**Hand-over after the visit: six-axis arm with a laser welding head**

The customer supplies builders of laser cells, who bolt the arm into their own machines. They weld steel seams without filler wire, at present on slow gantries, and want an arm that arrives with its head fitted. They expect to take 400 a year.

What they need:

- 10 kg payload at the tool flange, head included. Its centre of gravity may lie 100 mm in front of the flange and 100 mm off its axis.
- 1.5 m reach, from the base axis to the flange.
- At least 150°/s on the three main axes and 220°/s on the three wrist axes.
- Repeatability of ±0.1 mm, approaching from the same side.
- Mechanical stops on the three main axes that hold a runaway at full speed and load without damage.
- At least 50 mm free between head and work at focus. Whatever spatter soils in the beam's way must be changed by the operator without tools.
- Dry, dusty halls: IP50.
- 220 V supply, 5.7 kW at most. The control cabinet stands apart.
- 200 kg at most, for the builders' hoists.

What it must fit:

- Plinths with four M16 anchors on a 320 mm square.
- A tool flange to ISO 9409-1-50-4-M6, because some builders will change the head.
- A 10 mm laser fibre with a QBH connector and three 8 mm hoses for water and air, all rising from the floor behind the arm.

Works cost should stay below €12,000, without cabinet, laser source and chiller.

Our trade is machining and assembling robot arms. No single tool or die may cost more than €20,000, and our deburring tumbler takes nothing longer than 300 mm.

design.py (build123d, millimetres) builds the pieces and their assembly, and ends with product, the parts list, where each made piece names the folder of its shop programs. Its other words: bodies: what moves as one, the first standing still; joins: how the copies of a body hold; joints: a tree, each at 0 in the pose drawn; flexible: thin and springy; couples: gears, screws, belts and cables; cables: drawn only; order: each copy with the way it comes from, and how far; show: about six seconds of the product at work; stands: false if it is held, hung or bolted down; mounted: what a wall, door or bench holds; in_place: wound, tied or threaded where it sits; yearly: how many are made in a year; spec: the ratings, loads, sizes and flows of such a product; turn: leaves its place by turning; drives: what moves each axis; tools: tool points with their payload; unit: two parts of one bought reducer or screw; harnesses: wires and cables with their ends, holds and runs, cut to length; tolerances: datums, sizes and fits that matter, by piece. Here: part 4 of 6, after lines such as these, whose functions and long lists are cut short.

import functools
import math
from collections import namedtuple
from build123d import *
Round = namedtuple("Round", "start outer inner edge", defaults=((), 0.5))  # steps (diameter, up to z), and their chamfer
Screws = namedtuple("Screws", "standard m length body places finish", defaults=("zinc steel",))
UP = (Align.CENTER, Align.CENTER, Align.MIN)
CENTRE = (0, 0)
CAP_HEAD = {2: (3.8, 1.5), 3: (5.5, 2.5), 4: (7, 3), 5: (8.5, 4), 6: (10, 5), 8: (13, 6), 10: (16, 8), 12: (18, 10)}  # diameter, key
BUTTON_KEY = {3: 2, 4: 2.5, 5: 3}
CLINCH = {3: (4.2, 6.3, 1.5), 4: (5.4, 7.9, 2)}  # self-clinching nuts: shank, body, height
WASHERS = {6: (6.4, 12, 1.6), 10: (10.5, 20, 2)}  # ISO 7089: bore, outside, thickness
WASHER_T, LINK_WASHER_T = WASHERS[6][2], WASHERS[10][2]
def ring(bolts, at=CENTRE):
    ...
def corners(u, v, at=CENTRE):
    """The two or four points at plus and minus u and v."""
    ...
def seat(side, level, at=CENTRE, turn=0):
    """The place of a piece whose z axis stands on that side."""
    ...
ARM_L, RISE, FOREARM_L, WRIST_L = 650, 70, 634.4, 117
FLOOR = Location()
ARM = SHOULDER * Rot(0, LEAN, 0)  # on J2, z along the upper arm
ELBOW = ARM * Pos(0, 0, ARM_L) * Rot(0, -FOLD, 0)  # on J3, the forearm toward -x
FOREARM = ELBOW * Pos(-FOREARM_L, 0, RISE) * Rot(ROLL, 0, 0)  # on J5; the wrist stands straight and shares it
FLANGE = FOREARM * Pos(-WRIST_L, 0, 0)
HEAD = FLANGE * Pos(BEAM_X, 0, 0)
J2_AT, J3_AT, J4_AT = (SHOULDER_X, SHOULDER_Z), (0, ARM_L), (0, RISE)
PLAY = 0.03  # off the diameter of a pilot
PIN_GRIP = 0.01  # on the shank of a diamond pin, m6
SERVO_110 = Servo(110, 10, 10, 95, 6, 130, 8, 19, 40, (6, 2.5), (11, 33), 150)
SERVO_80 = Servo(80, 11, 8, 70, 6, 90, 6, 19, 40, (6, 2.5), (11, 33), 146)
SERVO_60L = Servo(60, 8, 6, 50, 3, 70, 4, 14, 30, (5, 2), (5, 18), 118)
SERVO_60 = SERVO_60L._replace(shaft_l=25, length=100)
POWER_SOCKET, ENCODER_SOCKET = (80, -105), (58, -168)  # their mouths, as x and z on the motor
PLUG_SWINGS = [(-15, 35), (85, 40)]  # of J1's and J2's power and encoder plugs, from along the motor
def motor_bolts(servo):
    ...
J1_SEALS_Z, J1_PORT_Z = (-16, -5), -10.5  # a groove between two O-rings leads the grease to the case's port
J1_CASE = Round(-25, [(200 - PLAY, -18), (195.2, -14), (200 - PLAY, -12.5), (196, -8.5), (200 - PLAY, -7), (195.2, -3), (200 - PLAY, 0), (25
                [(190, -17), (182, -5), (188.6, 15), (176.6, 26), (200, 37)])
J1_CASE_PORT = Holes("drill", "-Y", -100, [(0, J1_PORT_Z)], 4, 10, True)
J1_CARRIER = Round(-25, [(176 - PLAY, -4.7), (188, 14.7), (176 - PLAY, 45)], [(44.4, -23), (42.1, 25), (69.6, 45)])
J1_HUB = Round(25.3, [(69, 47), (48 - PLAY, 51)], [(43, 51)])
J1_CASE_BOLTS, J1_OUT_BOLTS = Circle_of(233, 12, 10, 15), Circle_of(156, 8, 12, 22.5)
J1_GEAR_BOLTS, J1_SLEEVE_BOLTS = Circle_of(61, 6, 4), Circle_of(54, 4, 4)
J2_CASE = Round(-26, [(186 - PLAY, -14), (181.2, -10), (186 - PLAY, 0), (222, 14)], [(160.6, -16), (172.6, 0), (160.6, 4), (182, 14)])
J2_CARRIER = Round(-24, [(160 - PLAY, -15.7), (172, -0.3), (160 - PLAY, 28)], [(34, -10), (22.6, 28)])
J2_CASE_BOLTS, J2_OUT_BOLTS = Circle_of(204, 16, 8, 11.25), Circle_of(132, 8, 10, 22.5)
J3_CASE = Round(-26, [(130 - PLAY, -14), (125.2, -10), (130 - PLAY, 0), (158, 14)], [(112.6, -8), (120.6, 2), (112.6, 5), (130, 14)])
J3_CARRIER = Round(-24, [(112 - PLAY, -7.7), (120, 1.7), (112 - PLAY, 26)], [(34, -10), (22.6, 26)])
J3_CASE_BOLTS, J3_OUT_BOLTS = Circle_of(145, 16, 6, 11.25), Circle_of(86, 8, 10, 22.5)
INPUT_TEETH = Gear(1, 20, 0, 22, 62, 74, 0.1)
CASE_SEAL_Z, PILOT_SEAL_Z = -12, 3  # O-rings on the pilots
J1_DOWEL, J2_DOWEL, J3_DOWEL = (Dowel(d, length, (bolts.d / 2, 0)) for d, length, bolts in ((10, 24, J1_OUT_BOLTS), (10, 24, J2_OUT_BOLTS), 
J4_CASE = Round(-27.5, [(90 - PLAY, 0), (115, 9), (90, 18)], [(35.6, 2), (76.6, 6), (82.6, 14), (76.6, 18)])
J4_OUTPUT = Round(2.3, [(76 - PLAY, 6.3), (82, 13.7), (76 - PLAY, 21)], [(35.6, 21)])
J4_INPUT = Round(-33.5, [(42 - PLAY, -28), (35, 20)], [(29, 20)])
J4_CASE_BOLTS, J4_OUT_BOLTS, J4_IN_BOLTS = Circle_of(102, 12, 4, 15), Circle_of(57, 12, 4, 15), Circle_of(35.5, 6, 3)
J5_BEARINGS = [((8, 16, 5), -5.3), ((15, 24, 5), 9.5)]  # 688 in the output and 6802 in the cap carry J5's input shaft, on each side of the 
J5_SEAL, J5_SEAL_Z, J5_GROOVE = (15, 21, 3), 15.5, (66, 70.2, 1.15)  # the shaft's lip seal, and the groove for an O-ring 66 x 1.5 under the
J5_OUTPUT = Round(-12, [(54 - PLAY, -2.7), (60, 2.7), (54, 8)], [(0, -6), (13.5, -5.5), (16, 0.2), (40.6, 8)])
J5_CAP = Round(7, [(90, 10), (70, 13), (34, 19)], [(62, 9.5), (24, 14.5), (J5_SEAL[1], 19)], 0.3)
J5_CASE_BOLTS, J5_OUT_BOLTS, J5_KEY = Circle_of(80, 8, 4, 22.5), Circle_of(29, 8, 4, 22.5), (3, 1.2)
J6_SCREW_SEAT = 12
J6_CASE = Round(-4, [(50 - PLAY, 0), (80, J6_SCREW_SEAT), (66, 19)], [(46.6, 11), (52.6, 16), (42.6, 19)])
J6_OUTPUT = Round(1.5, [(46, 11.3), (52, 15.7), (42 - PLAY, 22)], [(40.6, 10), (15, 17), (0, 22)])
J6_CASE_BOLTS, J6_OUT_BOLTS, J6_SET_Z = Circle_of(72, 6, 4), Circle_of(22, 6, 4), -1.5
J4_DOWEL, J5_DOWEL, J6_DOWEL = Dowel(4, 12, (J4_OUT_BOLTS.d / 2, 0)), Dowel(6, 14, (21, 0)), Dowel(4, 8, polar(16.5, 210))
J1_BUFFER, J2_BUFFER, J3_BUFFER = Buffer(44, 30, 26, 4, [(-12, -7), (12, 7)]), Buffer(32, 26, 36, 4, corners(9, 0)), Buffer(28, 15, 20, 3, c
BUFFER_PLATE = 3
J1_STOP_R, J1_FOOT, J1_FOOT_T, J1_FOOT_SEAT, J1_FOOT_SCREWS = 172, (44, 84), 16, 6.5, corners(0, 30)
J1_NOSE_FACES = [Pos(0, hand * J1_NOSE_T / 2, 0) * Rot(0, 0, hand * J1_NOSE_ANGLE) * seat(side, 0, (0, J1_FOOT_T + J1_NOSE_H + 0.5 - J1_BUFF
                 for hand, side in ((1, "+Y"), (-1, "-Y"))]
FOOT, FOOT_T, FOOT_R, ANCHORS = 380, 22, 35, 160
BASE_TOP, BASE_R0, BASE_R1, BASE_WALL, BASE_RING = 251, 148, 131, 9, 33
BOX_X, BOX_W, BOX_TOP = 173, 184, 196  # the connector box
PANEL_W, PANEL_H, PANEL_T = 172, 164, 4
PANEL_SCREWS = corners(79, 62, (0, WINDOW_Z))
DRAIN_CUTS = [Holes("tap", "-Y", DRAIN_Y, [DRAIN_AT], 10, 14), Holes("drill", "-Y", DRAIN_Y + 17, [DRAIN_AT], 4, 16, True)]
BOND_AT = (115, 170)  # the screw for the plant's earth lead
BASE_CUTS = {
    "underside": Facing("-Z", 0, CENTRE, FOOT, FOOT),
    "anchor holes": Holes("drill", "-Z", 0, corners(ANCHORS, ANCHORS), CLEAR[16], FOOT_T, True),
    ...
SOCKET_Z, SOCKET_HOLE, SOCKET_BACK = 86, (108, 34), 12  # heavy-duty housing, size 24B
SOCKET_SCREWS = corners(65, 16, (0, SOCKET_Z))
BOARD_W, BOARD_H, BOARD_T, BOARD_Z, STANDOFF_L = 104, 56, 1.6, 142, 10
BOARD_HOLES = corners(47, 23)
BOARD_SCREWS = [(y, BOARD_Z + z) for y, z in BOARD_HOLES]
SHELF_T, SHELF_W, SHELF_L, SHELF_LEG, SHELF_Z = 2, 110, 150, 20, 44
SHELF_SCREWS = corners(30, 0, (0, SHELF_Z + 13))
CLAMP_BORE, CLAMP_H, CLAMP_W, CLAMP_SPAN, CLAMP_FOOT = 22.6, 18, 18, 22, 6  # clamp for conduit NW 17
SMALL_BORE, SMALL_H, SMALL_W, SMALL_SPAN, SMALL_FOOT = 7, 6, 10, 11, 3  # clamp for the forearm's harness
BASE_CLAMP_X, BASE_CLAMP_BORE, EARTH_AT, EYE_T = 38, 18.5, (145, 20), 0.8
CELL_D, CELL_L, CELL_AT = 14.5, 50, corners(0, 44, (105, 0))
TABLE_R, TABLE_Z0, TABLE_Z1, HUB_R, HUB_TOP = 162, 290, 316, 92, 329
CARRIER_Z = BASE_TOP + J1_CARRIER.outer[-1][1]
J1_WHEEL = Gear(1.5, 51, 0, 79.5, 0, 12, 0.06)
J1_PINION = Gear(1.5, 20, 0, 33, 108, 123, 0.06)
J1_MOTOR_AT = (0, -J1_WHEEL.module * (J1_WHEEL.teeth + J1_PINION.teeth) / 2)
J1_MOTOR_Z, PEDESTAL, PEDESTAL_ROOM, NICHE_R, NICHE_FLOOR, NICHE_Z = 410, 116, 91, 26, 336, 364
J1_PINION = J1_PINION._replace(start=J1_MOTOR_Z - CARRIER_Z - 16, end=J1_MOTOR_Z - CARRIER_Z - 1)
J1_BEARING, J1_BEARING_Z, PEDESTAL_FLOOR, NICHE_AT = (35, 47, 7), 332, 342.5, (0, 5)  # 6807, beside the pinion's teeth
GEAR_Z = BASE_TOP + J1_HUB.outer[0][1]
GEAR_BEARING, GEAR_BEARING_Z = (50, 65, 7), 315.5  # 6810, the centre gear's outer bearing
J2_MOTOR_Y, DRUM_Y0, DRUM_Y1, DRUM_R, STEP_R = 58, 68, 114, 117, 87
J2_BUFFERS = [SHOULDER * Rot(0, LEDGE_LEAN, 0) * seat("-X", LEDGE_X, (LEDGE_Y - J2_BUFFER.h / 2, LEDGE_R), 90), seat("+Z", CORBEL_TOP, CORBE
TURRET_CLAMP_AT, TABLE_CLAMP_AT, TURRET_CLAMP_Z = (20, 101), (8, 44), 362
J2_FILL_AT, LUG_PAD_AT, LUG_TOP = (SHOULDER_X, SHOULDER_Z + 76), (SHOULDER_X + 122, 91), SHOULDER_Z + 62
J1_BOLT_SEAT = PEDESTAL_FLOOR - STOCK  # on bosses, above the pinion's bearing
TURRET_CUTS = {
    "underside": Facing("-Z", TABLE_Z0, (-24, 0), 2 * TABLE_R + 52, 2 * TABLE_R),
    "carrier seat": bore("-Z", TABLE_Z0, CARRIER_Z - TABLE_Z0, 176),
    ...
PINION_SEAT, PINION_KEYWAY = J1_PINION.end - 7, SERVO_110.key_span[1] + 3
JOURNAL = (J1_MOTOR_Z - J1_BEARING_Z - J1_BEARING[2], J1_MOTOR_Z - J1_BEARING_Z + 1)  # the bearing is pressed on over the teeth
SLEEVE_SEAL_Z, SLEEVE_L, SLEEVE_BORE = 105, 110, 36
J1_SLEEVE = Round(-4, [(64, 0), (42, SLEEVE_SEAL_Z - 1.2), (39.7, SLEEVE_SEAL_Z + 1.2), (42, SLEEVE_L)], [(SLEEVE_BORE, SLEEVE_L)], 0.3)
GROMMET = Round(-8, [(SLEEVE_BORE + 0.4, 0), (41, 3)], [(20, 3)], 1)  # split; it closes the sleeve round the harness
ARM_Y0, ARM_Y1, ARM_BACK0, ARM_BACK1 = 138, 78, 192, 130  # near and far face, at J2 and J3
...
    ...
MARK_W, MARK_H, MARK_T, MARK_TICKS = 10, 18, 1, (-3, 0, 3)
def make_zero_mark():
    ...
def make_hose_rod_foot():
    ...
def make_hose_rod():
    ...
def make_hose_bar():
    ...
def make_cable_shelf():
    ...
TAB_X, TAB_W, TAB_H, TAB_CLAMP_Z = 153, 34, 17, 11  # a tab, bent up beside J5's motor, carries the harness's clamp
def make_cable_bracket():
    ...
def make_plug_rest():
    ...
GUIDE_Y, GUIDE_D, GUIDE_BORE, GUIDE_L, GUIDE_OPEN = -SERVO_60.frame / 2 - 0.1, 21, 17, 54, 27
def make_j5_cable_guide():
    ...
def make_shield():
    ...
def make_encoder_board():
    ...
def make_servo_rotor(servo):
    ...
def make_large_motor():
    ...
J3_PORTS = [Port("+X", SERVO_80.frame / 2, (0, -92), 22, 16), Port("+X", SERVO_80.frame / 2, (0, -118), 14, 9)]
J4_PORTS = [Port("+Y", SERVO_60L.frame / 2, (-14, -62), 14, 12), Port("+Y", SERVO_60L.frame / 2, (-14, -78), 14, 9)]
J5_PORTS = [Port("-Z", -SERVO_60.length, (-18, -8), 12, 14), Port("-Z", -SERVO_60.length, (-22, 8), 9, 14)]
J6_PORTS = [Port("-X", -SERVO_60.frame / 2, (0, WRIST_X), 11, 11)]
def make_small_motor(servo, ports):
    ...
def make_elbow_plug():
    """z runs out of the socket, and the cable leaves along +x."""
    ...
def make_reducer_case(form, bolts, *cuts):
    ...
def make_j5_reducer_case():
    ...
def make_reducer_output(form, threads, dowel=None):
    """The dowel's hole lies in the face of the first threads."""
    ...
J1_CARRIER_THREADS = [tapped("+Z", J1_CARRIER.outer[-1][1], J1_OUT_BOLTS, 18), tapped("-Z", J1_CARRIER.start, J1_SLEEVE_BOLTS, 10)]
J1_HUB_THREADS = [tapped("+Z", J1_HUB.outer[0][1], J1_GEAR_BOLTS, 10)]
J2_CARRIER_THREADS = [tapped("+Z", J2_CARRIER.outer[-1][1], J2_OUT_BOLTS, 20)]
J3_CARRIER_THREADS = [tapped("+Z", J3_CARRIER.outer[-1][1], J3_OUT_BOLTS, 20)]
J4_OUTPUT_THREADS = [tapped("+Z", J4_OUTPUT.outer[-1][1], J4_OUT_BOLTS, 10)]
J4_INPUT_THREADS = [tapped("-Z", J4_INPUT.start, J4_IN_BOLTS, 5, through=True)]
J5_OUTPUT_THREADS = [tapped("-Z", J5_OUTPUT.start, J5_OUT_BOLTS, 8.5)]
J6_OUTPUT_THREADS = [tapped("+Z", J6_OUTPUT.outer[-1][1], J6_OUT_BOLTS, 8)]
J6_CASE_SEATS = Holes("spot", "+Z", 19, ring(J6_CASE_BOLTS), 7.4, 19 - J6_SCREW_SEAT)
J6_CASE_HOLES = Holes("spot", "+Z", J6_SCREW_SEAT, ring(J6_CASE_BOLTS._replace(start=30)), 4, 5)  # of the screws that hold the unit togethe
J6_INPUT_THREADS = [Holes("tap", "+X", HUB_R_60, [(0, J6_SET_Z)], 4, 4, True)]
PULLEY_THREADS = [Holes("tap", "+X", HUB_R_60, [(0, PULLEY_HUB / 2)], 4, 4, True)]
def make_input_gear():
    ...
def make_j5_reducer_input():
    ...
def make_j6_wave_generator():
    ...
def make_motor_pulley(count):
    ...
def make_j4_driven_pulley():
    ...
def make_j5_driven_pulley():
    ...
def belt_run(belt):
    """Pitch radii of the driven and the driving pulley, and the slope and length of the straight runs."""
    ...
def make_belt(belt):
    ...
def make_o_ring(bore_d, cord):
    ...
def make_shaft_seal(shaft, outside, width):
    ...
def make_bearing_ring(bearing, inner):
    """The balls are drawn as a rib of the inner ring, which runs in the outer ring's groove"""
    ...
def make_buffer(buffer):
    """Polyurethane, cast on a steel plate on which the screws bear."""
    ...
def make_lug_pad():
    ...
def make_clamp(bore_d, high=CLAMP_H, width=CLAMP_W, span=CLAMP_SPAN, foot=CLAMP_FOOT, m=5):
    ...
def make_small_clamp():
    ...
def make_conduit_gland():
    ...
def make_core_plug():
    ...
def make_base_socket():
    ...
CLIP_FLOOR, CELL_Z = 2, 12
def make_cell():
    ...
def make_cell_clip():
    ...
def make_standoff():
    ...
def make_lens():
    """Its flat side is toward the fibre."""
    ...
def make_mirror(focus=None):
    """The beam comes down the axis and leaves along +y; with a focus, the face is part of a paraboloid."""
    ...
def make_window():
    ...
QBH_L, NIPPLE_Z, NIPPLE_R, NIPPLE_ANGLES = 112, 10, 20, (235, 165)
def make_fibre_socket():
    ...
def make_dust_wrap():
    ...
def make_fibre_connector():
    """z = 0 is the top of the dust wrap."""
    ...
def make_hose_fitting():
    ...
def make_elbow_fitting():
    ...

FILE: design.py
UNION = Round(-UNION_L / 2, [(13, -17), (11, -16), (16, -3), (13, 3), (16, 16), (11, 17), (13, UNION_L / 2)], [(UNION_BORE, UNION_L / 2)], 0.5)
BRANCH, BRANCH_L = Rot(0, 145, 0), 24  # the leg of a Y, for a 4 mm hose


def make_hose_union():
    return turned(UNION)


def make_branch_union():
    with BuildPart() as union:
        turn(UNION._replace(inner=()))
        with Locations(BRANCH):
            Cylinder(4.5, BRANCH_L, align=UP)
        with Locations(BRANCH):
            Cylinder(1.25, BRANCH_L, align=UP, mode=Mode.SUBTRACT)
        Cylinder(UNION_BORE / 2, UNION_L, mode=Mode.SUBTRACT)
    return union.part


def make_fibre_guard():
    return turned(Round(QBH_L, [(16, QBH_L + 8), (14, QBH_L + GUARD_L)], [(FIBRE_D + 0.6, QBH_L + GUARD_L)], 0.6))


def make_tie(circles):
    """A cable tie round these circles, with its head under the first."""
    u, v, r = circles[0]
    with BuildPart() as tie:
        add(prism(circles, "Z", -TIE_W / 2, TIE_W / 2, inset=-TIE_T))
        add(prism(oblong(7, 6, 1, (u, v - r - 3.5)), "Z", -3.5, 3.5))
        add(prism(circles, "Z", -TIE_W, TIE_W), mode=Mode.SUBTRACT)
    return tie.part


def make_dowel(d, length):
    return turned(Round(0, [(d, length)], edge=d / 10))


def make_diamond_pin(d, length):
    """Its upper half bears on two lands along y, and is free along x."""
    land, waist = d / 10, 0.35 * d
    with BuildPart() as pin:
        turn(Round(0, [(d + PIN_GRIP, length / 2), (d - PLAY / 2, length)], edge=d / 10))
        with BuildSketch(Plane.XY.offset(length / 2)):
            Circle(d)
            Polygon((waist, 0), (land, d / 2), (-land, d / 2), (-waist, 0), (-land, -d / 2), (land, -d / 2), align=None, mode=Mode.SUBTRACT)
        extrude(amount=length / 2, mode=Mode.SUBTRACT)
    return pin.part


THUMB_SCREW = Round(-12, [(3, 0), (12, 2.5)], edge=0.3)  # its knurl is not drawn


def make_nut():
    with BuildPart() as nut:
        with BuildSketch():
            RegularPolygon(4, 6, major_radius=False)
            pierce([CENTRE], 5)
        extrude(amount=4.7)
    return nut.part


def make_clinch_nut(m):
    shank, d, high = CLINCH[m]
    return turned(Round(-0.9, [(shank, 0), (d, high)], [(m, high)], 0.05))


def make_washer(m):
    inside, outside, thickness = WASHERS[m]
    return turned(Round(0, [(outside, thickness)], [(inside, thickness)], 0.05))


@functools.cache
def make_screw(standard, m, length):
    """The origin is the middle of the face that bears, or of the top of a set screw."""
    head, key = {"ISO4762": CAP_HEAD[m], "ISO7380": (1.9 * m, BUTTON_KEY.get(m)), "ISO4026": (0, m / 2)}[standard]
    high = {"ISO4762": m, "ISO7380": 0.55 * m}.get(standard, 0)
    r, tip = m / 2, min(0.12 * m, 0.6)
    with BuildPart() as screw:
        with BuildSketch(Plane.XZ):
            with BuildLine():
                Polyline((0, high), (0, -length), (r - tip, -length), (r, tip - length), (r, 0), (head / 2, 0))
                if standard == "ISO4762":
                    Polyline((head / 2, 0), (head / 2, 0.9 * high), (head / 2 - 0.1 * high, high), (0, high))
                elif standard == "ISO7380":
                    Line((head / 2, 0), (head / 2, 0.15 * high))
                    RadiusArc((head / 2, 0.15 * high), (0.42 * m, high), -m)
                    Line((0.42 * m, high), (0, high))
            make_face()
        revolve(axis=Axis.Z)
        with BuildSketch(Plane.XY.offset(high)):
            RegularPolygon(key / 2, 6, major_radius=False)
        extrude(amount=-0.55 * (high or min(m, 0.8 * length)), mode=Mode.SUBTRACT)
    return screw.part


# ---------------------------------------------------------------- where the units sit
J1_UNIT, J1_MOTOR = seat("+Z", BASE_TOP), seat("-Z", J1_MOTOR_Z, J1_MOTOR_AT)
J1_GEAR = Pos(0, 0, GEAR_Z)
J1_ROTOR = J1_MOTOR * Rot(0, 0, 90 / J1_PINION.teeth)
J1_SLEEVE_AT = J1_UNIT * Pos(0, 0, J1_CARRIER.start)
J1_BEARING_AT = J1_ROTOR * Pos(0, 0, JOURNAL[0])
J2_UNIT, J2_MOTOR = seat("+Y", DRUM_Y1, J2_AT), seat("+Y", J2_MOTOR_Y, J2_AT, 90)
J2_CARRIER_AT, J3_CARRIER_AT = ARM * seat("+Y", DRUM_Y1), ARM * seat("+Y", J3_CASE_Y, J3_AT)
J3_UNIT, J3_MOTOR = ELBOW * seat("+Y", J3_CASE_Y), ELBOW * seat("+Y", J3_MOTOR_Y, turn=-135)
J4_UNIT, J4_MOTOR = ELBOW * seat("-X", NOSE_X, J4_AT), ELBOW * seat("-X", J4_MOTOR_X, (0, J4_MOTOR_Z))
J4_OUTPUT_AT, J4_RING_AT = FOREARM * seat("-X", FOREARM_L + NOSE_X), FOREARM * seat("-X", FOREARM_L + RING_X)
J5_UNIT, J5_MOTOR = FOREARM * seat("+Y", FORK_FLOOR), FOREARM * seat("+Y", FORK_FLOOR, J5_MOTOR_AT)
J6_MOTOR = FOREARM * seat("-X", WRIST_X)
J6_UNIT = J6_MOTOR * Pos(0, 0, J6_PLATE_T)
J4_BELT_AT, J5_BELT_AT = ELBOW * seat("+X", J4_BELT_X, J4_AT, 90), FOREARM * seat("+Y", J5_BELT_Y)
TRUNNION_AT, BEARING_AT = FOREARM * seat("+Y", -FORK_FLOOR), FOREARM * seat("-Y", BEARING_Y)
TOOL_FACE, DECK, GUIDE_AT = FLANGE * seat("-X", 0), FOREARM * seat("-Y", DECK_Y), FOREARM * seat("-Y", GUIDE_Y)
REST_AT = ELBOW * seat("-Y", COLUMN_Y, COLUMN_AT, -90)
SMALL_CLAMPS = [REST_AT * Pos(0, 0, REST_T), DECK * seat("+X", TAB_X, (0, TAB_CLAMP_Z))]


def pulley_places(belt, place):
    """The driven and the driving pulley, turned so that their grooves take the belt's teeth."""
    _, r2, slope, run = belt_run(belt)
    return place * Rot(0, 0, 90 - slope), place * Pos(belt.centres, 0, 0) * Rot(0, 0, 90 - slope - math.degrees(run / r2))


J4_DRIVEN, J4_DRIVER = pulley_places(J4_BELT, J4_BELT_AT)
J5_DRIVEN, J5_DRIVER = pulley_places(J5_BELT, J5_BELT_AT)
J4_DRIVER *= Rot(180, 0, 0)
J4_PULLEY_AT = J4_DRIVEN * Pos(0, 0, -(J4_TEETH.start + J4_TEETH.end) / 2)
J5_PULLEY_AT = J5_DRIVEN * Pos(0, 0, -J5_TEETH.end / 2)
J4_DRIVER_AT, J5_DRIVER_AT = J4_DRIVER * Pos(0, 0, -PULLEY_MIDDLE), J5_DRIVER * Pos(0, 0, -PULLEY_MIDDLE)
PANEL, SHELF, BOND = seat("+X", BOX_X), Pos(BOX_X, 0, SHELF_Z), Pos(*BOND_AT, FOOT_T - BASE_CUTS["bonding spot face"].depth)
BOARD_AT = seat("-X", BOX_X - STANDOFF_L, (0, BOARD_Z), 180)
CLIPS = [Pos(*at, SHELF_Z + SHELF_T) for at in CELL_AT]
CLAMPS = [seat("+Z", SHELF_Z + SHELF_T, (BASE_CLAMP_X, 0), 90), seat("+Z", TURRET_CLAMP_Z, TURRET_CLAMP_AT), *[ARM * seat("+Y", y, (0, z)) for z, y in ARM_CLAMPS]]
TABLE_CLAMP = seat("+Z", TURRET_CLAMP_Z, TABLE_CLAMP_AT)
J1_STOPS = [seat("+Z", BASE_TOP - J1_FOOT_T, (J1_STOP_R, 0)), seat("-Z", TABLE_Z0 + J1_FOOT_T, (-J1_STOP_R, 0), 180)]
BUFFERS = {"J1": (J1_BUFFER, "turret", [J1_STOPS[1] * face for face in J1_NOSE_FACES]), "J2": (J2_BUFFER, "turret", J2_BUFFERS),
           "J3": (J3_BUFFER, "elbow", [ELBOW * face for face in J3_BUFFERS])}
GROMMET_AT = J1_SLEEVE_AT * Pos(0, 0, SLEEVE_L)
PLUGS = [motor * seat("+X", mouth, (0, z), 90 + swing) for motor, swings in zip((J1_MOTOR, J2_MOTOR), PLUG_SWINGS)
         for (mouth, z), swing in zip((POWER_SOCKET, ENCODER_SOCKET), swings)]
STOP_BLOCKS = [ARM * seat("-Y", STOP_Y, STOP_AT), ARM * seat("-Y", STOP_Y, EAR_STOP_AT, 90)]
LINK_WASHERS = [ARM * seat("+Y", y, at) for y, points in ((ARM_WEB0, ring(J2_OUT_BOLTS)), (ARM_WEB1, ring(J3_OUT_BOLTS, J3_AT))) for at in points]
ELBOW_COVER_AT, LID_AT, MARK = ELBOW * seat("-Y", COVER_Y), ELBOW * seat("+X", ELBOW_REAR), ELBOW * seat("-Y", MARK_Y, MARK_AT)
GASKETS = [FOREARM * seat("-Y", -FORK_Y), FOREARM * seat("+Y", FORK_Y)]
OVAL_COVERS = [place * Pos(0, 0, GASKET_T - GASKET_SQUEEZE) for place in GASKETS]
MAST_FOOT_AT = ELBOW * Pos(RAILS_X[0], 0, RAIL_TOP)
LIFTING_BAR_AT = ELBOW * Pos(RAILS_X[1], 0, RAIL_TOP)
BAR_AT = HEAD * seat("+X", BAR_X - BAR_T)
CAPS = [HEAD * seat("+Y", HALF, (0, MIRROR_Z)), HEAD * seat("-Y", HEAD_END, (0, MIRROR_Z))]
MIRRORS = [cap * Rot(180, 0, 0) for cap in CAPS]
FITTINGS = [*[cap * Pos(*at, CAP_T) for cap in CAPS for at in PORTS], CAPS[1] * Pos(*AIR_PORT, CAP_T)]
ELBOW_FITTINGS = [HEAD * seat("-X", -HALF, at, swing) for at, swing in zip(GALLERY_PORTS, (152, 0))]
LENS_Z, GLASS_Z = HEAD_SEAM - LENS_SEAT, HEAD_SOLE - GLASS_SEAT
THUMB_SCREWS = [HEAD * seat("-X", -HALF - DRAWER_FRONT, at) for at in DRAWER_SCREWS]
SOCKET_AT = HEAD * Pos(0, 0, HEAD_TOP)
QBH_AT = SOCKET_AT * Pos(0, 0, WRAP[-1][1])
NIPPLES = [QBH_AT * Rot(0, 0, angle) * seat("+X", NIPPLE_R, (0, NIPPLE_Z)) for angle in NIPPLE_ANGLES]
UNIONS = [HEAD * Plane(at, x_dir=side, z_dir=way).location for at, way, side in (  # z points away from the head
    ((-57, -135, 101), (0, 6, 8), (0, 8, -6)), ((-36, -150, 104), (0, 6, 8), (1, 0, 0)), ((-89, 16, 197), (8, 0, 6), (6, 0, -8)),
    ((-26, -45, 180), (6, 6, 6), (1, -1, 0)), ((18, 20, 229), (10, -1, 0), (0, 0, 1)))]
BAR_TIES = [HEAD * seat("+X", x) for x in (72, 129)]
BUNDLE_TIES = [FOREARM * seat("+X", 40, (-25, 183)), ELBOW * Pos(-338, 0, 411) * Rot(0, -25, 0) * seat("+X", 0),
               *[ELBOW * seat("+X", x, (0, RAIL_TOP + MAST_H)) for x in (-262, -154)]]


def astride(dowel, frame, level, flip=0):
    """Its x points away from the pilot, and its upper half stands free."""
    outward = math.degrees(math.atan2(*dowel.at[::-1]))
    return frame * Pos(*dowel.at, level) * Rot(0, 0, outward) * Rot(flip, 0, 0) * Pos(0, 0, -dowel.length / 2)


DOWELS = {  # the dowel, its places, and the pieces that it is pressed into
    "J1 dowel": (J1_DOWEL, [astride(J1_DOWEL, FLOOR, CARRIER_Z)], ["J1 reducer carrier"]),
    "J2 dowel": (J2_DOWEL, [astride(J2_DOWEL, J2_CARRIER_AT, J2_CARRIER.outer[-1][1])], ["J2 reducer carrier"]),
    "J3 dowel": (J3_DOWEL, [astride(J3_DOWEL, J3_CARRIER_AT, J3_CARRIER.outer[-1][1])], ["J3 reducer carrier"]),
    "J4 dowel": (J4_DOWEL, [astride(J4_DOWEL, J4_OUTPUT_AT, J4_OUTPUT.outer[-1][1], flip=180)], ["J4 ring"]),
    "Forearm dowel": (ROOT_DOWEL, [astride(ROOT_DOWEL, J4_RING_AT, RING_L)], ["J4 ring"]),
    "J5 dowel": (J5_DOWEL, [astride(J5_DOWEL, J5_UNIT, J5_OUTPUT.start, flip=180)], ["J5 reducer output"]),
    **{name: (pin, [astride(pin._replace(at=CENTRE), FOREARM * seat("-X", WRIST_X, pin.at, 90), 0)], ["Wrist body"])
       for name, pin in zip(("Plate dowel", "Plate pin"), PLATE_DOWELS)},
    "J6 dowel": (J6_DOWEL, [astride(J6_DOWEL, J6_UNIT, J6_OUTPUT.outer[-1][1], flip=180)], ["Tool flange"]),
    "Cap dowel": (CAP_DOWEL, [astride(CAP_DOWEL, cap, 0) for cap in CAPS], ["Knee cap", "End cap"]),
}


def on(frame, side, level, points):
    return [frame * seat(side, level, at) for at in points]


def caps(bolts, length, body, frame, level, side="+Z", at=CENTRE):
    return Screws("ISO4762", bolts.m, length, body, on(frame, side, level, ring(bolts, at)))


def motor_screws(servo, length, body, frame):
    return caps(motor_bolts(servo), length, body, frame, -servo.flange, "-Z")


def set_screws(length, body, frame, holes, sunk=0, finish="blackened steel"):
    return Screws("ISO4026", holes.d, length, body, [p * Pos(0, 0, -sunk) for p in on(frame, holes.side, holes.level, holes.points)], finish)


RED = "#c4162e paint"
HIGH_TENSILE = ["J1 case screw", "J2 case screw", "J3 case screw", "Forearm screw", "Base stop screw", "Turret stop screw",
                *[f"J{k} output screw" for k in range(1, 6)], "J6 output screw, thread lock"]
SCREWS = {
    "J1 sleeve screw, thread lock": caps(J1_SLEEVE_BOLTS, 12, "turret", J1_SLEEVE_AT, J1_SLEEVE.start, "-Z"),
    "J1 gear screw, thread lock": caps(J1_GEAR_BOLTS, 20, "J1 centre gear", J1_GEAR, J1_WHEEL.end),
    "J1 case screw": caps(J1_CASE_BOLTS, 40, "base", J1_UNIT, max(J1_CASE.outer)[1]),
    "J1 output screw": caps(J1_OUT_BOLTS, 60, "turret", FLOOR, J1_BOLT_SEAT),
    "J1 pinion screw, thread lock": Screws("ISO4762", 6, 80, "J1 rotor", on(J1_ROTOR, "+Z", PINION_SEAT, [CENTRE])),
    "J1 motor screw": motor_screws(SERVO_110, 25, "turret", J1_MOTOR),
    "Turret stop screw": Screws("ISO4762", 10, 25, "turret", on(J1_STOPS[1], "+Z", J1_FOOT_SEAT, J1_FOOT_SCREWS)),
    "J1 grease plug, sealant": set_screws(10, "base", FLOOR, DRAIN_CUTS[0], 0.5, "black paint"),
    "J1 outlet plug, sealant": set_screws(10, "turret", FLOOR, TURRET_CUTS["J1 grease outlet"], 1, RED),
    "J2 case screw": caps(J2_CASE_BOLTS, 30, "turret", J2_UNIT, max(J2_CASE.outer)[1]),
    "J2 output screw": caps(J2_OUT_BOLTS, 40, "upper arm", ARM, ARM_WEB0 + LINK_WASHER_T, "+Y"),
    "J2 gear screw, thread lock": Screws("ISO4762", 6, 45, "J2 rotor", on(J2_MOTOR, "+Z", INPUT_TEETH.end, [CENTRE])),
    "J2 motor screw": motor_screws(SERVO_110, 25, "turret", J2_MOTOR),
    "J2 grease plug, sealant": set_screws(10, "turret", FLOOR, TURRET_CUTS["J2 grease port"], -1, RED),
    "J2 outlet plug, sealant": set_screws(10, "upper arm", ARM, ARM_CUTS["J2 grease outlet"]),
    "J3 grease plug, sealant": set_screws(10, "upper arm", ARM, ARM_CUTS["J3 grease port"]),
    "J3 outlet plug, sealant": set_screws(8, "elbow", ELBOW, ELBOW_CUTS["J3 grease outlet"], 1),
    "J3 case screw": caps(J3_CASE_BOLTS, 30, "elbow", J3_UNIT, max(J3_CASE.outer)[1]),
    "J3 output screw": caps(J3_OUT_BOLTS, 40, "upper arm", ARM, ARM_WEB1 + LINK_WASHER_T, "+Y", J3_AT),
    "J3 gear screw, thread lock": Screws("ISO4762", 6, 45, "J3 rotor", on(J3_MOTOR, "+Z", INPUT_TEETH.end, [CENTRE])),
    "J3 motor screw, sealant": motor_screws(SERVO_80, 20, "elbow", J3_MOTOR),
    **{f"{axis} buffer screw, thread lock": Screws("ISO7380", buffer.m, 10, body, [p for face in faces for p in on(face, "+Z", BUFFER_PLATE, buffer.screws)])
       for axis, (buffer, body, faces) in BUFFERS.items()},
    "Base stop screw": Screws("ISO4762", 10, 25, "base", on(J1_STOPS[0], "+Z", J1_FOOT_SEAT, J1_FOOT_SCREWS)),

    "Stop block screw": Screws("ISO4762", 8, 20, "upper arm", [p for block in STOP_BLOCKS for p in on(block, "+Z", STOP_SEAT, STOP_SCREWS)]),
    "J4 pulley screw, thread lock": caps(J4_IN_BOLTS, 14, "J4 input", J4_PULLEY_AT, J4_TEETH.end),
    "J4 case screw": caps(J4_CASE_BOLTS, 20, "elbow", J4_UNIT, max(J4_CASE.outer)[1]),
    "J4 motor screw": motor_screws(SERVO_60L, 12, "elbow", J4_MOTOR),
    "J4 set screw, thread lock": set_screws(4, "J4 rotor", J4_DRIVER_AT, PULLEY_THREADS[0]),
    "J4 plate screw": Screws("ISO4762", 6, 55, "elbow", on(ELBOW, "-X", J4_SCREW_X - WASHER_T, J4_PLATE_SCREWS)),
    "J4 jack screw": Screws("ISO4762", 4, 12, "elbow", on(ELBOW, "+Z", J4_JACK_Z, [J4_JACK_AT])),
    "J4 output screw": caps(J4_OUT_BOLTS, 16, "forearm", J4_RING_AT, RING_WEB),
    "J4 sleeve screw, thread lock": caps(J4_SLEEVE_BOLTS, 10, "forearm", J4_RING_AT, RING_WEB + J4_SLEEVE.outer[-1][1]),
    "Forearm screw": caps(ROOT_BOLTS, 30, "forearm", FOREARM, ROOT_SEAT, "-X"),
    "Pointer screw": set_screws(12, "forearm", FOREARM, POINTER_THREAD, -5),
    "J5 case screw": caps(J5_CASE_BOLTS, 16, "forearm", J5_UNIT, J5_CAP.outer[0][1]),
    "J5 output screw": caps(J5_OUT_BOLTS, 12, "wrist", FOREARM, J5_OUT_SEAT, "-Y"),
    "Trunnion screw": caps(TRUNNION_BOLTS, 10, "forearm", TRUNNION_AT, TRUNNION.start, "-Z"),
    "Bracket screw": Screws("ISO7380", 4, 8, "forearm", on(DECK, "+Z", DECK_T, DECK_SCREWS)),
    "Fork clamp screw, thread lock": Screws("ISO7380", 4, 6, "forearm", on(SMALL_CLAMPS[1], "+Z", SMALL_FOOT, corners(SMALL_SPAN, 0))),
    "Elbow clamp screw": Screws("ISO7380", 4, 14, "elbow", on(SMALL_CLAMPS[0], "+Z", SMALL_FOOT, corners(SMALL_SPAN, 0))),
    "J5 motor screw": motor_screws(SERVO_60, 10, "forearm", J5_MOTOR),
    "J5 set screw, thread lock": set_screws(4, "J5 rotor", J5_DRIVER_AT, PULLEY_THREADS[0]),
    "J5 pulley set screw, thread lock": set_screws(5, "J5 input", J5_PULLEY_AT, J5_PULLEY_CUTS["set screw thread"], 0.8),
    "J5 plate screw": Screws("ISO4762", 4, 10, "forearm", on(FOREARM, "+Y", FORK_FLOOR + J5_PLATE_T, J5_PLATE_SCREWS)),
    "J6 motor screw": motor_screws(SERVO_60, 14, "wrist", J6_MOTOR),
    "J6 set screw, thread lock": set_screws(4, "J6 rotor", J6_UNIT, J6_INPUT_THREADS[0]),
    "J6 case screw": caps(J6_CASE_BOLTS, 20, "wrist", J6_UNIT, J6_SCREW_SEAT),
    "J6 plate screw": Screws("ISO4762", 5, 16, "wrist", on(J6_UNIT, "+Z", -J6_PLATE_SINK, J6_PLATE_SCREWS)),
    "J6 output screw, thread lock": caps(J6_OUT_BOLTS, 10, "tool", TOOL_FACE, -TOOL_RECESS - TOOL_SINK),
    "Socket screw": Screws("ISO4762", 4, 8, "base", on(PANEL, "+Z", PANEL_T + 4, SOCKET_SCREWS)),
    "Shelf screw": Screws("ISO7380", 4, 6, "base", on(PANEL, "-Z", -SHELF_T, SHELF_SCREWS)),
    "Board screw": Screws("ISO7380", 3, 6, "base", on(BOARD_AT, "+Z", BOARD_T, BOARD_HOLES)),
    "Earth screw": Screws("ISO7380", 4, 6, "base", on(FLOOR, "+Z", SHELF_Z + SHELF_T + EYE_T, [EARTH_AT])),
    "Bonding screw": Screws("ISO4762", 6, 14, "base", [BOND * Pos(0, 0, WASHER_T)]),
    "Clip screw": Screws("ISO7380", 3, 6, "base", [clip * Pos(0, 0, CLIP_FLOOR) for clip in CLIPS]),
    "Connector plate screw": Screws("ISO4762", 4, 10, "base", on(PANEL, "+Z", PANEL_T, PANEL_SCREWS)),
    "Base clamp screw": Screws("ISO7380", 5, 16, "base", on(CLAMPS[0], "-Z", -SHELF_T, corners(CLAMP_SPAN, 0))),
    "Turret clamp screw": Screws("ISO4762", 5, 16, "turret", on(CLAMPS[1], "+Z", CLAMP_FOOT, corners(CLAMP_SPAN, 0))),
    "Table clamp screw": Screws("ISO4762", 5, 16, "turret", on(TABLE_CLAMP, "+Z", CLAMP_FOOT, corners(CLAMP_SPAN, 0))),
    "Arm clamp screw": Screws("ISO4762", 5, 16, "upper arm", [p for clamp in CLAMPS[2:] for p in on(clamp, "+Z", CLAMP_FOOT, corners(CLAMP_SPAN, 0))]),
    "Elbow cover screw": Screws("ISO4762", 4, 12, "elbow", on(ELBOW_COVER_AT, "+Z", TAB, COVER_SCREWS)),
    "Lid screw": Screws("ISO4762", 4, 12, "elbow", on(LID_AT, "+Z", TAB, LID_SCREWS)),
    "Mark screw": Screws("ISO4762", 2, 5, "elbow", on(MARK, "+Z", MARK_T, MARK_SCREWS)),
    "Near cover screw": Screws("ISO4762", 3, 12, "forearm", on(OVAL_COVERS[0], "+Z", TAB, OVAL_SCREWS)),
    "Far cover screw": Screws("ISO4762", 3, 12, "forearm", on(OVAL_COVERS[1], "+Z", TAB, OVAL_SCREWS)),
    "Rod foot screw, thread lock": Screws("ISO4762", 6, 14, "elbow", on(MAST_FOOT_AT, "+Z", MAST_FOOT[2] + WASHER_T, corners(0, RAIL_Y))),
    "Lifting bar screw, thread lock": Screws("ISO4762", 6, 30, "elbow", on(LIFTING_BAR_AT, "+Z", LIFTING_BAR_T, corners(0, RAIL_Y))),
    "Adapter screw": caps(TOOL_BOLTS, 20, "tool", TOOL_FACE, ADAPTER_SEAT),
    "Bar screw, thread lock": caps(BAR_BOLTS, 16, "tool", TOOL_FACE, ADAPTER_L + BAR_T),
    "Tie screw": Screws("ISO7380", 5, 60, "tool", on(HEAD, "+Z", HEAD_TOP, TIE_SCREWS), "blackened steel"),
    "Sole screw": Screws("ISO4762", 5, 70, "tool", on(HEAD, "-Z", HEAD_SOLE, SOLE_SCREWS)),
    "Fibre socket screw": caps(FIBRE_SOCKET_BOLTS, 12, "tool", SOCKET_AT, FIBRE_SOCKET.outer[1][1]),
    "Gallery plug, sealant": set_screws(5, "tool", HEAD, MIRROR_BLOCK_CUTS["gallery plug thread"], finish="stainless steel"),
    "Knee cap screw": Screws("ISO4762", 3, 12, "tool", on(CAPS[0], "+Z", CAP_SEAT, KNEE_CAP_SCREWS)),
    "End cap screw": Screws("ISO4762", 3, 12, "tool", on(CAPS[1], "+Z", CAP_SEAT, END_CAP_SCREWS)),
    "Outlet screw": Screws("ISO4762", 4, 30, "tool", on(HEAD, "-Z", OUTLET_Z, OUTLET_SCREWS)),
    "Holder screw": Screws("ISO4762", 4, 16, "tool", on(HEAD, "-Y", HEAD_END - HOLDER_T, HOLDER_SCREWS)),
    "Front post screw": set_screws(5, "tool", HEAD, HOLDER_CUTS["set screw thread -X"], 0.52),
    "Rear post screw": set_screws(5, "tool", HEAD, HOLDER_CUTS["set screw thread +X"], 0.52),
    "Knife screw": set_screws(5, "tool", HEAD, KNIFE_CUTS["set screw threads"], 0.02),
    "Air gallery plug, sealant": set_screws(5, "tool", HEAD, KNIFE_CUTS["gallery plug thread"]),
    "Cross plug, sealant": set_screws(3, "tool", HEAD, KNIFE_CUTS["cross plug thread"]),
    "Shield screw": Screws("ISO7380", 3, 6, "tool", on(HEAD, "-Z", SHIELD_Z - SHIELD_T, RODS)),
    "Block screw": Screws("ISO4762", 4, 12, "tool", on(HEAD, "+X", BACK_SEAT, BLOCK_SCREWS)),
    "Back plate screw": Screws("ISO4762", 5, 14, "tool", on(HEAD, "-X", HALF, BACK_SCREWS), "blackened steel"),
}


def screws(name):
    standard, m, length, _, places, _ = SCREWS[name]
    return [place * make_screw(standard, m, length) for place in places]


def dowels(name):
    dowel, places, _ = DOWELS[name]
    return each(places, (make_diamond_pin if dowel.diamond else make_dowel)(dowel.d, dowel.length))


def buffers(axis):
    buffer, _, faces = BUFFERS[axis]
    return each(faces, make_buffer(buffer))


def each(places, piece):
    return [place * piece for place in places]


if __name__ == "__main__":
    input_gear = make_input_gear()
    assembly = Compound(children=[
        FLOOR * make_base(),  # Base-1
        PANEL * make_connector_plate(),  # Connector plate-1
        PANEL * Pos(0, SOCKET_Z, PANEL_T) * make_base_socket(),  # Base socket-1
        SHELF * make_cable_shelf(),  # Cable shelf-1
        seat("-Z", SHELF_Z, EARTH_AT) * make_clinch_nut(4),  # Earth nut-1
        *each(on(FLOOR, "-Z", SHELF_Z, CELL_AT), make_clinch_nut(3)),  # Clip nut
        *each(on(PANEL, "-Z", 0, BOARD_SCREWS), make_standoff()),  # Standoff
        BOARD_AT * make_encoder_board(),  # Encoder board-1
        *each(CLIPS, make_cell_clip()),  # Cell clip
        *each([clip * seat("+X", 0, (0, CELL_Z)) for clip in CLIPS], make_cell()),  # Backup cell
        *each([CLAMPS[0], TABLE_CLAMP], make_clamp(BASE_CLAMP_BORE)),  # Harness clamp
        *each(CLAMPS[1:], make_clamp(CLAMP_BORE)),  # Conduit clamp
        *each(on(CLAMPS[0], "+Z", CLAMP_FOOT, corners(CLAMP_SPAN, 0)), make_nut()),  # Clamp nut
        *each(J1_STOPS, make_j1_stop_block()),  # J1 stop block
        *buffers("J1"),  # J1 buffer
        *buffers("J2"),  # J2 buffer
        *buffers("J3"),  # J3 buffer
        J1_UNIT * make_reducer_case(J1_CASE, J1_CASE_BOLTS, J1_CASE_PORT),  # J1 reducer case-1
        J1_UNIT * make_reducer_output(J1_CARRIER, J1_CARRIER_THREADS, J1_DOWEL),  # J1 reducer carrier-1
        J1_UNIT * make_reducer_output(J1_HUB, J1_HUB_THREADS),  # J1 reducer input-1
        J1_UNIT * Pos(0, 0, J1_CASE.inner[-2][1]) * make_shaft_seal(176, 200, 10),  # J1 lip seal-1
        J1_UNIT * seat("-Z", J1_CASE.inner[0][1]) * make_shaft_seal(176, 190, 8),  # J1 lower lip seal-1
        *each([J1_UNIT * Pos(0, 0, z) for z in J1_SEALS_Z], make_o_ring(195, 3)),  # J1 case O-ring
        J1_SLEEVE_AT * make_j1_cable_sleeve(),  # J1 cable sleeve-1
        J1_SLEEVE_AT * Pos(0, 0, SLEEVE_SEAL_Z) * make_o_ring(39.5, 1.5),  # Sleeve O-ring-1
        J1_SLEEVE_AT * Pos(0, 0, 1.25) * make_o_ring(41.5, 1.5),  # Sleeve foot O-ring-1
        J1_GEAR * make_j1_centre_gear(),  # J1 centre gear-1
        Pos(0, 0, GEAR_BEARING_Z) * make_bearing_ring(GEAR_BEARING, True),  # Gear bearing inner ring-1
        Pos(0, 0, GEAR_BEARING_Z) * make_bearing_ring(GEAR_BEARING, False),  # Gear bearing outer ring-1
        GROMMET_AT * turned(GROMMET),  # J1 grommet-1
        FLOOR * make_turret(),  # Turret-1
        Pos(*LUG_PAD_AT, LUG_TOP) * make_lug_pad(),  # Lug pad-1
        *each([J1_MOTOR, J2_MOTOR], make_large_motor()),  # Large motor
        *each([J1_ROTOR, J2_MOTOR], make_servo_rotor(SERVO_110)),  # Large motor rotor
        *each([motor * Pos(0, 0, PILOT_SEAL_Z) for motor in (J1_MOTOR, J2_MOTOR)], make_o_ring(91.5, 2)),  # Large motor O-ring
        *each(PLUGS, make_elbow_plug()),  # Motor plug
        J1_ROTOR * make_j1_pinion(),  # J1 pinion-1
        J1_BEARING_AT * make_bearing_ring(J1_BEARING, True),  # J1 bearing inner ring-1
        J1_BEARING_AT * make_bearing_ring(J1_BEARING, False),  # J1 bearing outer ring-1
        J2_UNIT * make_reducer_case(J2_CASE, J2_CASE_BOLTS),  # J2 reducer case-1
        J2_CARRIER_AT * make_reducer_output(J2_CARRIER, J2_CARRIER_THREADS, J2_DOWEL),  # J2 reducer carrier-1
        J2_MOTOR * input_gear,  # J2 input gear-1
        J2_UNIT * Pos(0, 0, J2_CASE.inner[-2][1]) * make_shaft_seal(160, 182, 9),  # J2 lip seal-1
        J2_UNIT * Pos(0, 0, CASE_SEAL_Z) * make_o_ring(181, 3),  # J2 case O-ring-1
        ARM * make_upper_arm(),  # Upper arm-1
        ARM * seat("+Y", CORE_HOLE_Y, (0, CORE_HOLE_Z)) * make_core_plug(),  # Core plug-1
        *each([ARM * seat("+Y", y + 4.75, at) for y, at in ((ARM_Y0, CENTRE), (ARM_Y1, J3_AT))], make_o_ring(33, 2)),  # Carrier O-ring
        *each(STOP_BLOCKS, make_j3_stop_block()),  # J3 stop block
        *each(LINK_WASHERS, make_washer(10)),  # Link washer
        ELBOW * make_elbow_housing(),  # Elbow housing-1
        J3_UNIT * make_reducer_case(J3_CASE, J3_CASE_BOLTS),  # J3 reducer case-1
        J3_CARRIER_AT * make_reducer_output(J3_CARRIER, J3_CARRIER_THREADS, J3_DOWEL),  # J3 reducer carrier-1
        J3_MOTOR * input_gear,  # J3 input gear-1
        J3_UNIT * Pos(0, 0, J3_CASE.inner[-2][1]) * make_shaft_seal(112, 130, 8),  # J3 lip seal-1
        J3_UNIT * Pos(0, 0, CASE_SEAL_Z) * make_o_ring(125, 3),  # J3 case O-ring-1
        J3_MOTOR * make_small_motor(SERVO_80, J3_PORTS),  # J3 motor-1
        J3_MOTOR * make_servo_rotor(SERVO_80),  # J3 motor rotor-1
        J3_MOTOR * Pos(0, 0, PILOT_SEAL_Z) * make_o_ring(66.5, 2),  # J3 motor O-ring-1
        ELBOW * seat("+Y", GLAND_Y, GLAND_AT) * make_conduit_gland(),  # Conduit gland-1
        ELBOW_COVER_AT * make_elbow_cover(),  # Elbow cover-1
        LID_AT * make_rear_lid(),  # Rear lid-1
        MARK * make_zero_mark(),  # Zero mark-1
        J4_UNIT * make_reducer_case(J4_CASE, J4_CASE_BOLTS),  # J4 reducer case-1
        J4_OUTPUT_AT * make_reducer_output(J4_OUTPUT, J4_OUTPUT_THREADS, J4_DOWEL),  # J4 reducer output-1
        J4_DRIVEN * seat("-Z", NOSE_X - J4_BELT_X) * make_reducer_output(J4_INPUT, J4_INPUT_THREADS),  # J4 reducer input-1
        J4_PULLEY_AT * make_j4_driven_pulley(),  # J4 driven pulley-1
        J4_BELT_AT * make_belt(J4_BELT),  # J4 belt-1
        J4_DRIVER_AT * make_motor_pulley(J4_BELT.driver),  # J4 motor pulley-1
        J4_MOTOR * make_small_motor(SERVO_60L, J4_PORTS),  # J4 motor-1
        J4_DRIVER * Pos(0, 0, J4_BELT_X - J4_MOTOR_X) * make_servo_rotor(SERVO_60L),  # J4 motor rotor-1
        J4_MOTOR * make_j4_motor_plate(),  # J4 motor plate-1
        *each([*on(ELBOW, "-X", J4_SCREW_X, J4_PLATE_SCREWS), BOND, *on(MAST_FOOT_AT, "+Z", MAST_FOOT[2], corners(0, RAIL_Y))], make_washer(6)),  # Washer
        J4_RING_AT * make_j4_ring(),  # J4 ring-1
        J4_RING_AT * Pos(0, 0, RING_WEB) * make_j4_cable_sleeve(),  # J4 cable sleeve-1
        FOREARM * make_forearm(),  # Forearm-1
        J5_UNIT * make_j5_reducer_case(),  # J5 reducer case-1
        J5_UNIT * make_reducer_output(J5_OUTPUT, J5_OUTPUT_THREADS, J5_DOWEL),  # J5 reducer output-1
        J5_DRIVEN * Pos(0, 0, FORK_FLOOR - J5_BELT_Y) * make_j5_reducer_input(),  # J5 reducer input-1
        J5_UNIT * Pos(0, 0, J5_BEARINGS[0][1]) * make_bearing_ring(J5_BEARINGS[0][0], True),  # Pilot bearing inner ring-1
        J5_UNIT * Pos(0, 0, J5_BEARINGS[0][1]) * make_bearing_ring(J5_BEARINGS[0][0], False),  # Pilot bearing outer ring-1
        J5_UNIT * Pos(0, 0, J5_BEARINGS[1][1]) * make_bearing_ring(J5_BEARINGS[1][0], True),  # Cap bearing inner ring-1
        J5_UNIT * Pos(0, 0, J5_BEARINGS[1][1]) * make_bearing_ring(J5_BEARINGS[1][0], False),  # Cap bearing outer ring-1
        J5_UNIT * make_j5_input_cap(),  # J5 input cap-1
        J5_UNIT * Pos(0, 0, J5_SEAL_Z) * make_shaft_seal(*J5_SEAL),  # J5 lip seal-1
        J5_UNIT * Pos(0, 0, J5_CAP.start - J5_GROOVE[2] / 2) * make_o_ring(J5_GROOVE[0], 1.5),  # J5 cap O-ring-1
        J5_PULLEY_AT * make_j5_driven_pulley(),  # J5 driven pulley-1
        J5_BELT_AT * make_belt(J5_BELT),  # J5 belt-1
        J5_DRIVER_AT * make_motor_pulley(J5_BELT.driver),  # J5 motor pulley-1
        J5_MOTOR * make_small_motor(SERVO_60, J5_PORTS),  # J5 motor-1
        J5_DRIVER * Pos(0, 0, FORK_FLOOR - J5_BELT_Y) * make_servo_rotor(SERVO_60),  # J5 motor rotor-1
        J5_MOTOR * make_j5_motor_plate(),  # J5 motor plate-1
        TRUNNION_AT * make_j5_trunnion(),  # J5 trunnion-1
        BEARING_AT * make_bearing_ring(BEARING, True),  # J5 bearing inner ring-1
        BEARING_AT * make_bearing_ring(BEARING, False),  # J5 bearing outer ring-1
        DECK * make_cable_bracket(),  # Cable bracket-1

        GUIDE_AT * make_j5_cable_guide(),  # J5 cable guide-1
        REST_AT * make_plug_rest(),  # Plug rest-1
        *each(SMALL_CLAMPS, make_small_clamp()),  # Small clamp
        *each(GASKETS, make_wrist_gasket()),  # Wrist gasket
        *each(OVAL_COVERS, make_wrist_cover()),  # Wrist cover
        FOREARM * make_wrist_body(),  # Wrist body-1
        J6_MOTOR * make_small_motor(SERVO_60, J6_PORTS),  # J6 motor-1
        J6_MOTOR * make_servo_rotor(SERVO_60),  # J6 motor rotor-1
        J6_MOTOR * make_j6_plate(),  # J6 plate-1
        *each([J6_MOTOR * Pos(0, 0, z) for z in (J6_SEAL[0] / 2, J6_PLATE_T - J6_SEAL[0] / 2)], make_o_ring(SERVO_60.pilot, 1.5)),  # J6 O-ring
        J6_UNIT * make_reducer_case(J6_CASE, J6_CASE_BOLTS, J6_CASE_SEATS, J6_CASE_HOLES),  # J6 reducer case-1
        J6_UNIT * make_reducer_output(J6_OUTPUT, J6_OUTPUT_THREADS, J6_DOWEL),  # J6 reducer output-1
        J6_UNIT * make_j6_wave_generator(),  # J6 wave generator-1
        TOOL_FACE * make_tool_flange(),  # Tool flange-1
        TOOL_FACE * Pos(*TOOL_PIN[0], -7) * make_dowel(6, 12),  # Tool dowel-1
        TOOL_FACE * make_head_adapter(),  # Head adapter-1
        BAR_AT * make_hose_bar(),  # Hose bar-1
        HEAD * make_head_back_plate(),  # Head back plate-1
        HEAD * make_top_block(),  # Top block-1
        HEAD * make_lens_block(),  # Lens block-1
        HEAD * make_mirror_block(),  # Mirror block-1
        HEAD * Pos(0, 0, LENS_Z) * make_lens(),  # Lens-1
        HEAD * Pos(0, 0, LENS_Z + LENS_EDGE + 0.8) * make_o_ring(33, 2),  # Lens O-ring-1
        HEAD * Pos(0, 0, LENS_Z + LENS_EDGE + 1.6) * make_lens_spacer(),  # Lens spacer-1
        SOCKET_AT * make_fibre_socket(),  # Fibre socket-1
        SOCKET_AT * make_dust_wrap(),  # Dust wrap-1
        QBH_AT * make_fibre_connector(),  # Fibre connector-1
        QBH_AT * make_fibre_guard(),  # Fibre guard-1
        MIRRORS[0] * make_mirror(),  # Mirror-1
        MIRRORS[1] * make_mirror(MIRROR_FOCUS),  # Focusing mirror-1
        *each([place * Pos(0, 0, 0.6) for place in MIRRORS], make_o_ring(27, 1.5)),  # Mirror O-ring
        *each([cap * Pos(0, MIRROR_PIN, -2) for cap in CAPS], make_dowel(2, 6)),  # Mirror dowel
        CAPS[0] * make_knee_cap(),  # Knee cap-1
        CAPS[1] * make_end_cap(),  # End cap-1
        *each(FITTINGS, make_hose_fitting()),  # Hose fitting
        *each(ELBOW_FITTINGS, make_elbow_fitting()),  # Angle fitting
        HEAD * make_outlet_block(),  # Outlet block-1
        HEAD * Pos(0, OUTLET_Y, GLASS_Z) * make_window(),  # Window-1
        HEAD * Pos(0, OUTLET_Y, GLASS_Z + GLASS_T + 0.8) * make_o_ring(26, 2),  # Window O-ring-1
        HEAD * make_window_drawer(),  # Window drawer-1
        *each(THUMB_SCREWS, turned(THUMB_SCREW)),  # Thumb screw
        HEAD * make_post_holder(),  # Post holder-1
        *each(on(HEAD, "+Z", SHIELD_Z, RODS), make_shield_post()),  # Shield post
        HEAD * make_air_knife(),  # Air knife-1
        HEAD * Pos(*PIPE_AT, KNIFE_Z1 - PIPE_IN) * make_air_pipe(),  # Air pipe-1
        HEAD * Pos(*PIPE_AT, HEAD_SOLE + PIPE_SEAL[1] / 2) * make_o_ring(PIPE_D, 1.5),  # Air pipe O-ring-1
        HEAD * Pos(0, 0, SHIELD_Z - SHIELD_T) * make_shield(),  # Shield-1
        LIFTING_BAR_AT * make_lifting_bar(),  # Lifting bar-1
        MAST_FOOT_AT * make_hose_rod_foot(),  # Hose rod foot-1
        MAST_FOOT_AT * Pos(MAST_X + MAST_T / 2, 0, 0) * Rot(0, -90, 0) * make_hose_rod(),  # Hose rod-1
        *each(UNIONS[0:3:2], make_branch_union()),  # Branch union
        UNIONS[1] * make_hose_union(),  # Reducing union-1
        *each(UNIONS[3:], make_hose_union()),  # Hose union
        *each(BAR_TIES, make_tie(BAR_TIE)),  # Bar tie
        *each(BUNDLE_TIES[:2], make_tie(BUNDLE_TIE)),  # Bundle tie
        *each(BUNDLE_TIES[2:], make_tie(ROD_TIE)),  # Rod tie
        *dowels("J1 dowel"),  # J1 dowel
        *dowels("J2 dowel"),  # J2 dowel
        *dowels("J3 dowel"),  # J3 dowel
        *dowels("J4 dowel"),  # J4 dowel
        *dowels("Forearm dowel"),  # Forearm dowel
        *dowels("J5 dowel"),  # J5 dowel
        *dowels("Plate dowel"),  # Plate dowel
        *dowels("Plate pin"),  # Plate pin
        *dowels("J6 dowel"),  # J6 dowel
        *dowels("Cap dowel"),  # Cap dowel
        *screws("J1 sleeve screw, thread lock"),  # J1 sleeve screw, thread lock
        *screws("J1 gear screw, thread lock"),  # J1 gear screw, thread lock
        *screws("J1 case screw"),  # J1 case screw
        *screws("J1 output screw"),  # J1 output screw
        *screws("J1 pinion screw, thread lock"),  # J1 pinion screw, thread lock
        *screws("J1 motor screw"),  # J1 motor screw
        *screws("Turret stop screw"),  # Turret stop screw
        *screws("J1 grease plug, sealant"),  # J1 grease plug, sealant
        *screws("J1 outlet plug, sealant"),  # J1 outlet plug, sealant
        *screws("J2 case screw"),  # J2 case screw
        *screws("J2 output screw"),  # J2 output screw
        *screws("J2 gear screw, thread lock"),  # J2 gear screw, thread lock
        *screws("J2 motor screw"),  # J2 motor screw
        *screws("J1 buffer screw, thread lock"),  # J1 buffer screw, thread lock
        *screws("J2 buffer screw, thread lock"),  # J2 buffer screw, thread lock
        *screws("J2 grease plug, sealant"),  # J2 grease plug, sealant
        *screws("J2 outlet plug, sealant"),  # J2 outlet plug, sealant
        *screws("J3 grease plug, sealant"),  # J3 grease plug, sealant
        *screws("J3 outlet plug, sealant"),  # J3 outlet plug, sealant
        *screws("J3 case screw"),  # J3 case screw
        *screws("J3 output screw"),  # J3 output screw
        *screws("J3 gear screw, thread lock"),  # J3 gear screw, thread lock
        *screws("J3 motor screw, sealant"),  # J3 motor screw, sealant
        *screws("J3 buffer screw, thread lock"),  # J3 buffer screw, thread lock
        *screws("Base stop screw"),  # Base stop screw
        *screws("Stop block screw"),  # Stop block screw
        *screws("J4 pulley screw, thread lock"),  # J4 pulley screw, thread lock
        *screws("J4 case screw"),  # J4 case screw
        *screws("J4 motor screw"),  # J4 motor screw
        *screws("J4 set screw, thread lock"),  # J4 set screw, thread lock
        *screws("J4 plate screw"),  # J4 plate screw
        *screws("J4 jack screw"),  # J4 jack screw
        *screws("J4 output screw"),  # J4 output screw
        *screws("J4 sleeve screw, thread lock"),  # J4 sleeve screw, thread lock
        *screws("Forearm screw"),  # Forearm screw
        *screws("Pointer screw"),  # Pointer screw
        *screws("J5 case screw"),  # J5 case screw
        *screws("J5 output screw"),  # J5 output screw
        *screws("Trunnion screw"),  # Trunnion screw
        *screws("Bracket screw"),  # Bracket screw
        *screws("Fork clamp screw, thread lock"),  # Fork clamp screw, thread lock
        *screws("Elbow clamp screw"),  # Elbow clamp screw
        *screws("J5 motor screw"),  # J5 motor screw
        *screws("J5 set screw, thread lock"),  # J5 set screw, thread lock
        *screws("J5 pulley set screw, thread lock"),  # J5 pulley set screw, thread lock
        *screws("J5 plate screw"),  # J5 plate screw
        *screws("J6 motor screw"),  # J6 motor screw
        *screws("J6 set screw, thread lock"),  # J6 set screw, thread lock
        *screws("J6 case screw"),  # J6 case screw
        *screws("J6 plate screw"),  # J6 plate screw
        *screws("J6 output screw, thread lock"),  # J6 output screw, thread lock
        *screws("Socket screw"),  # Socket screw
        *screws("Shelf screw"),  # Shelf screw
        *screws("Board screw"),  # Board screw
        *screws("Earth screw"),  # Earth screw
        *screws("Bonding screw"),  # Bonding screw
        *screws("Clip screw"),  # Clip screw
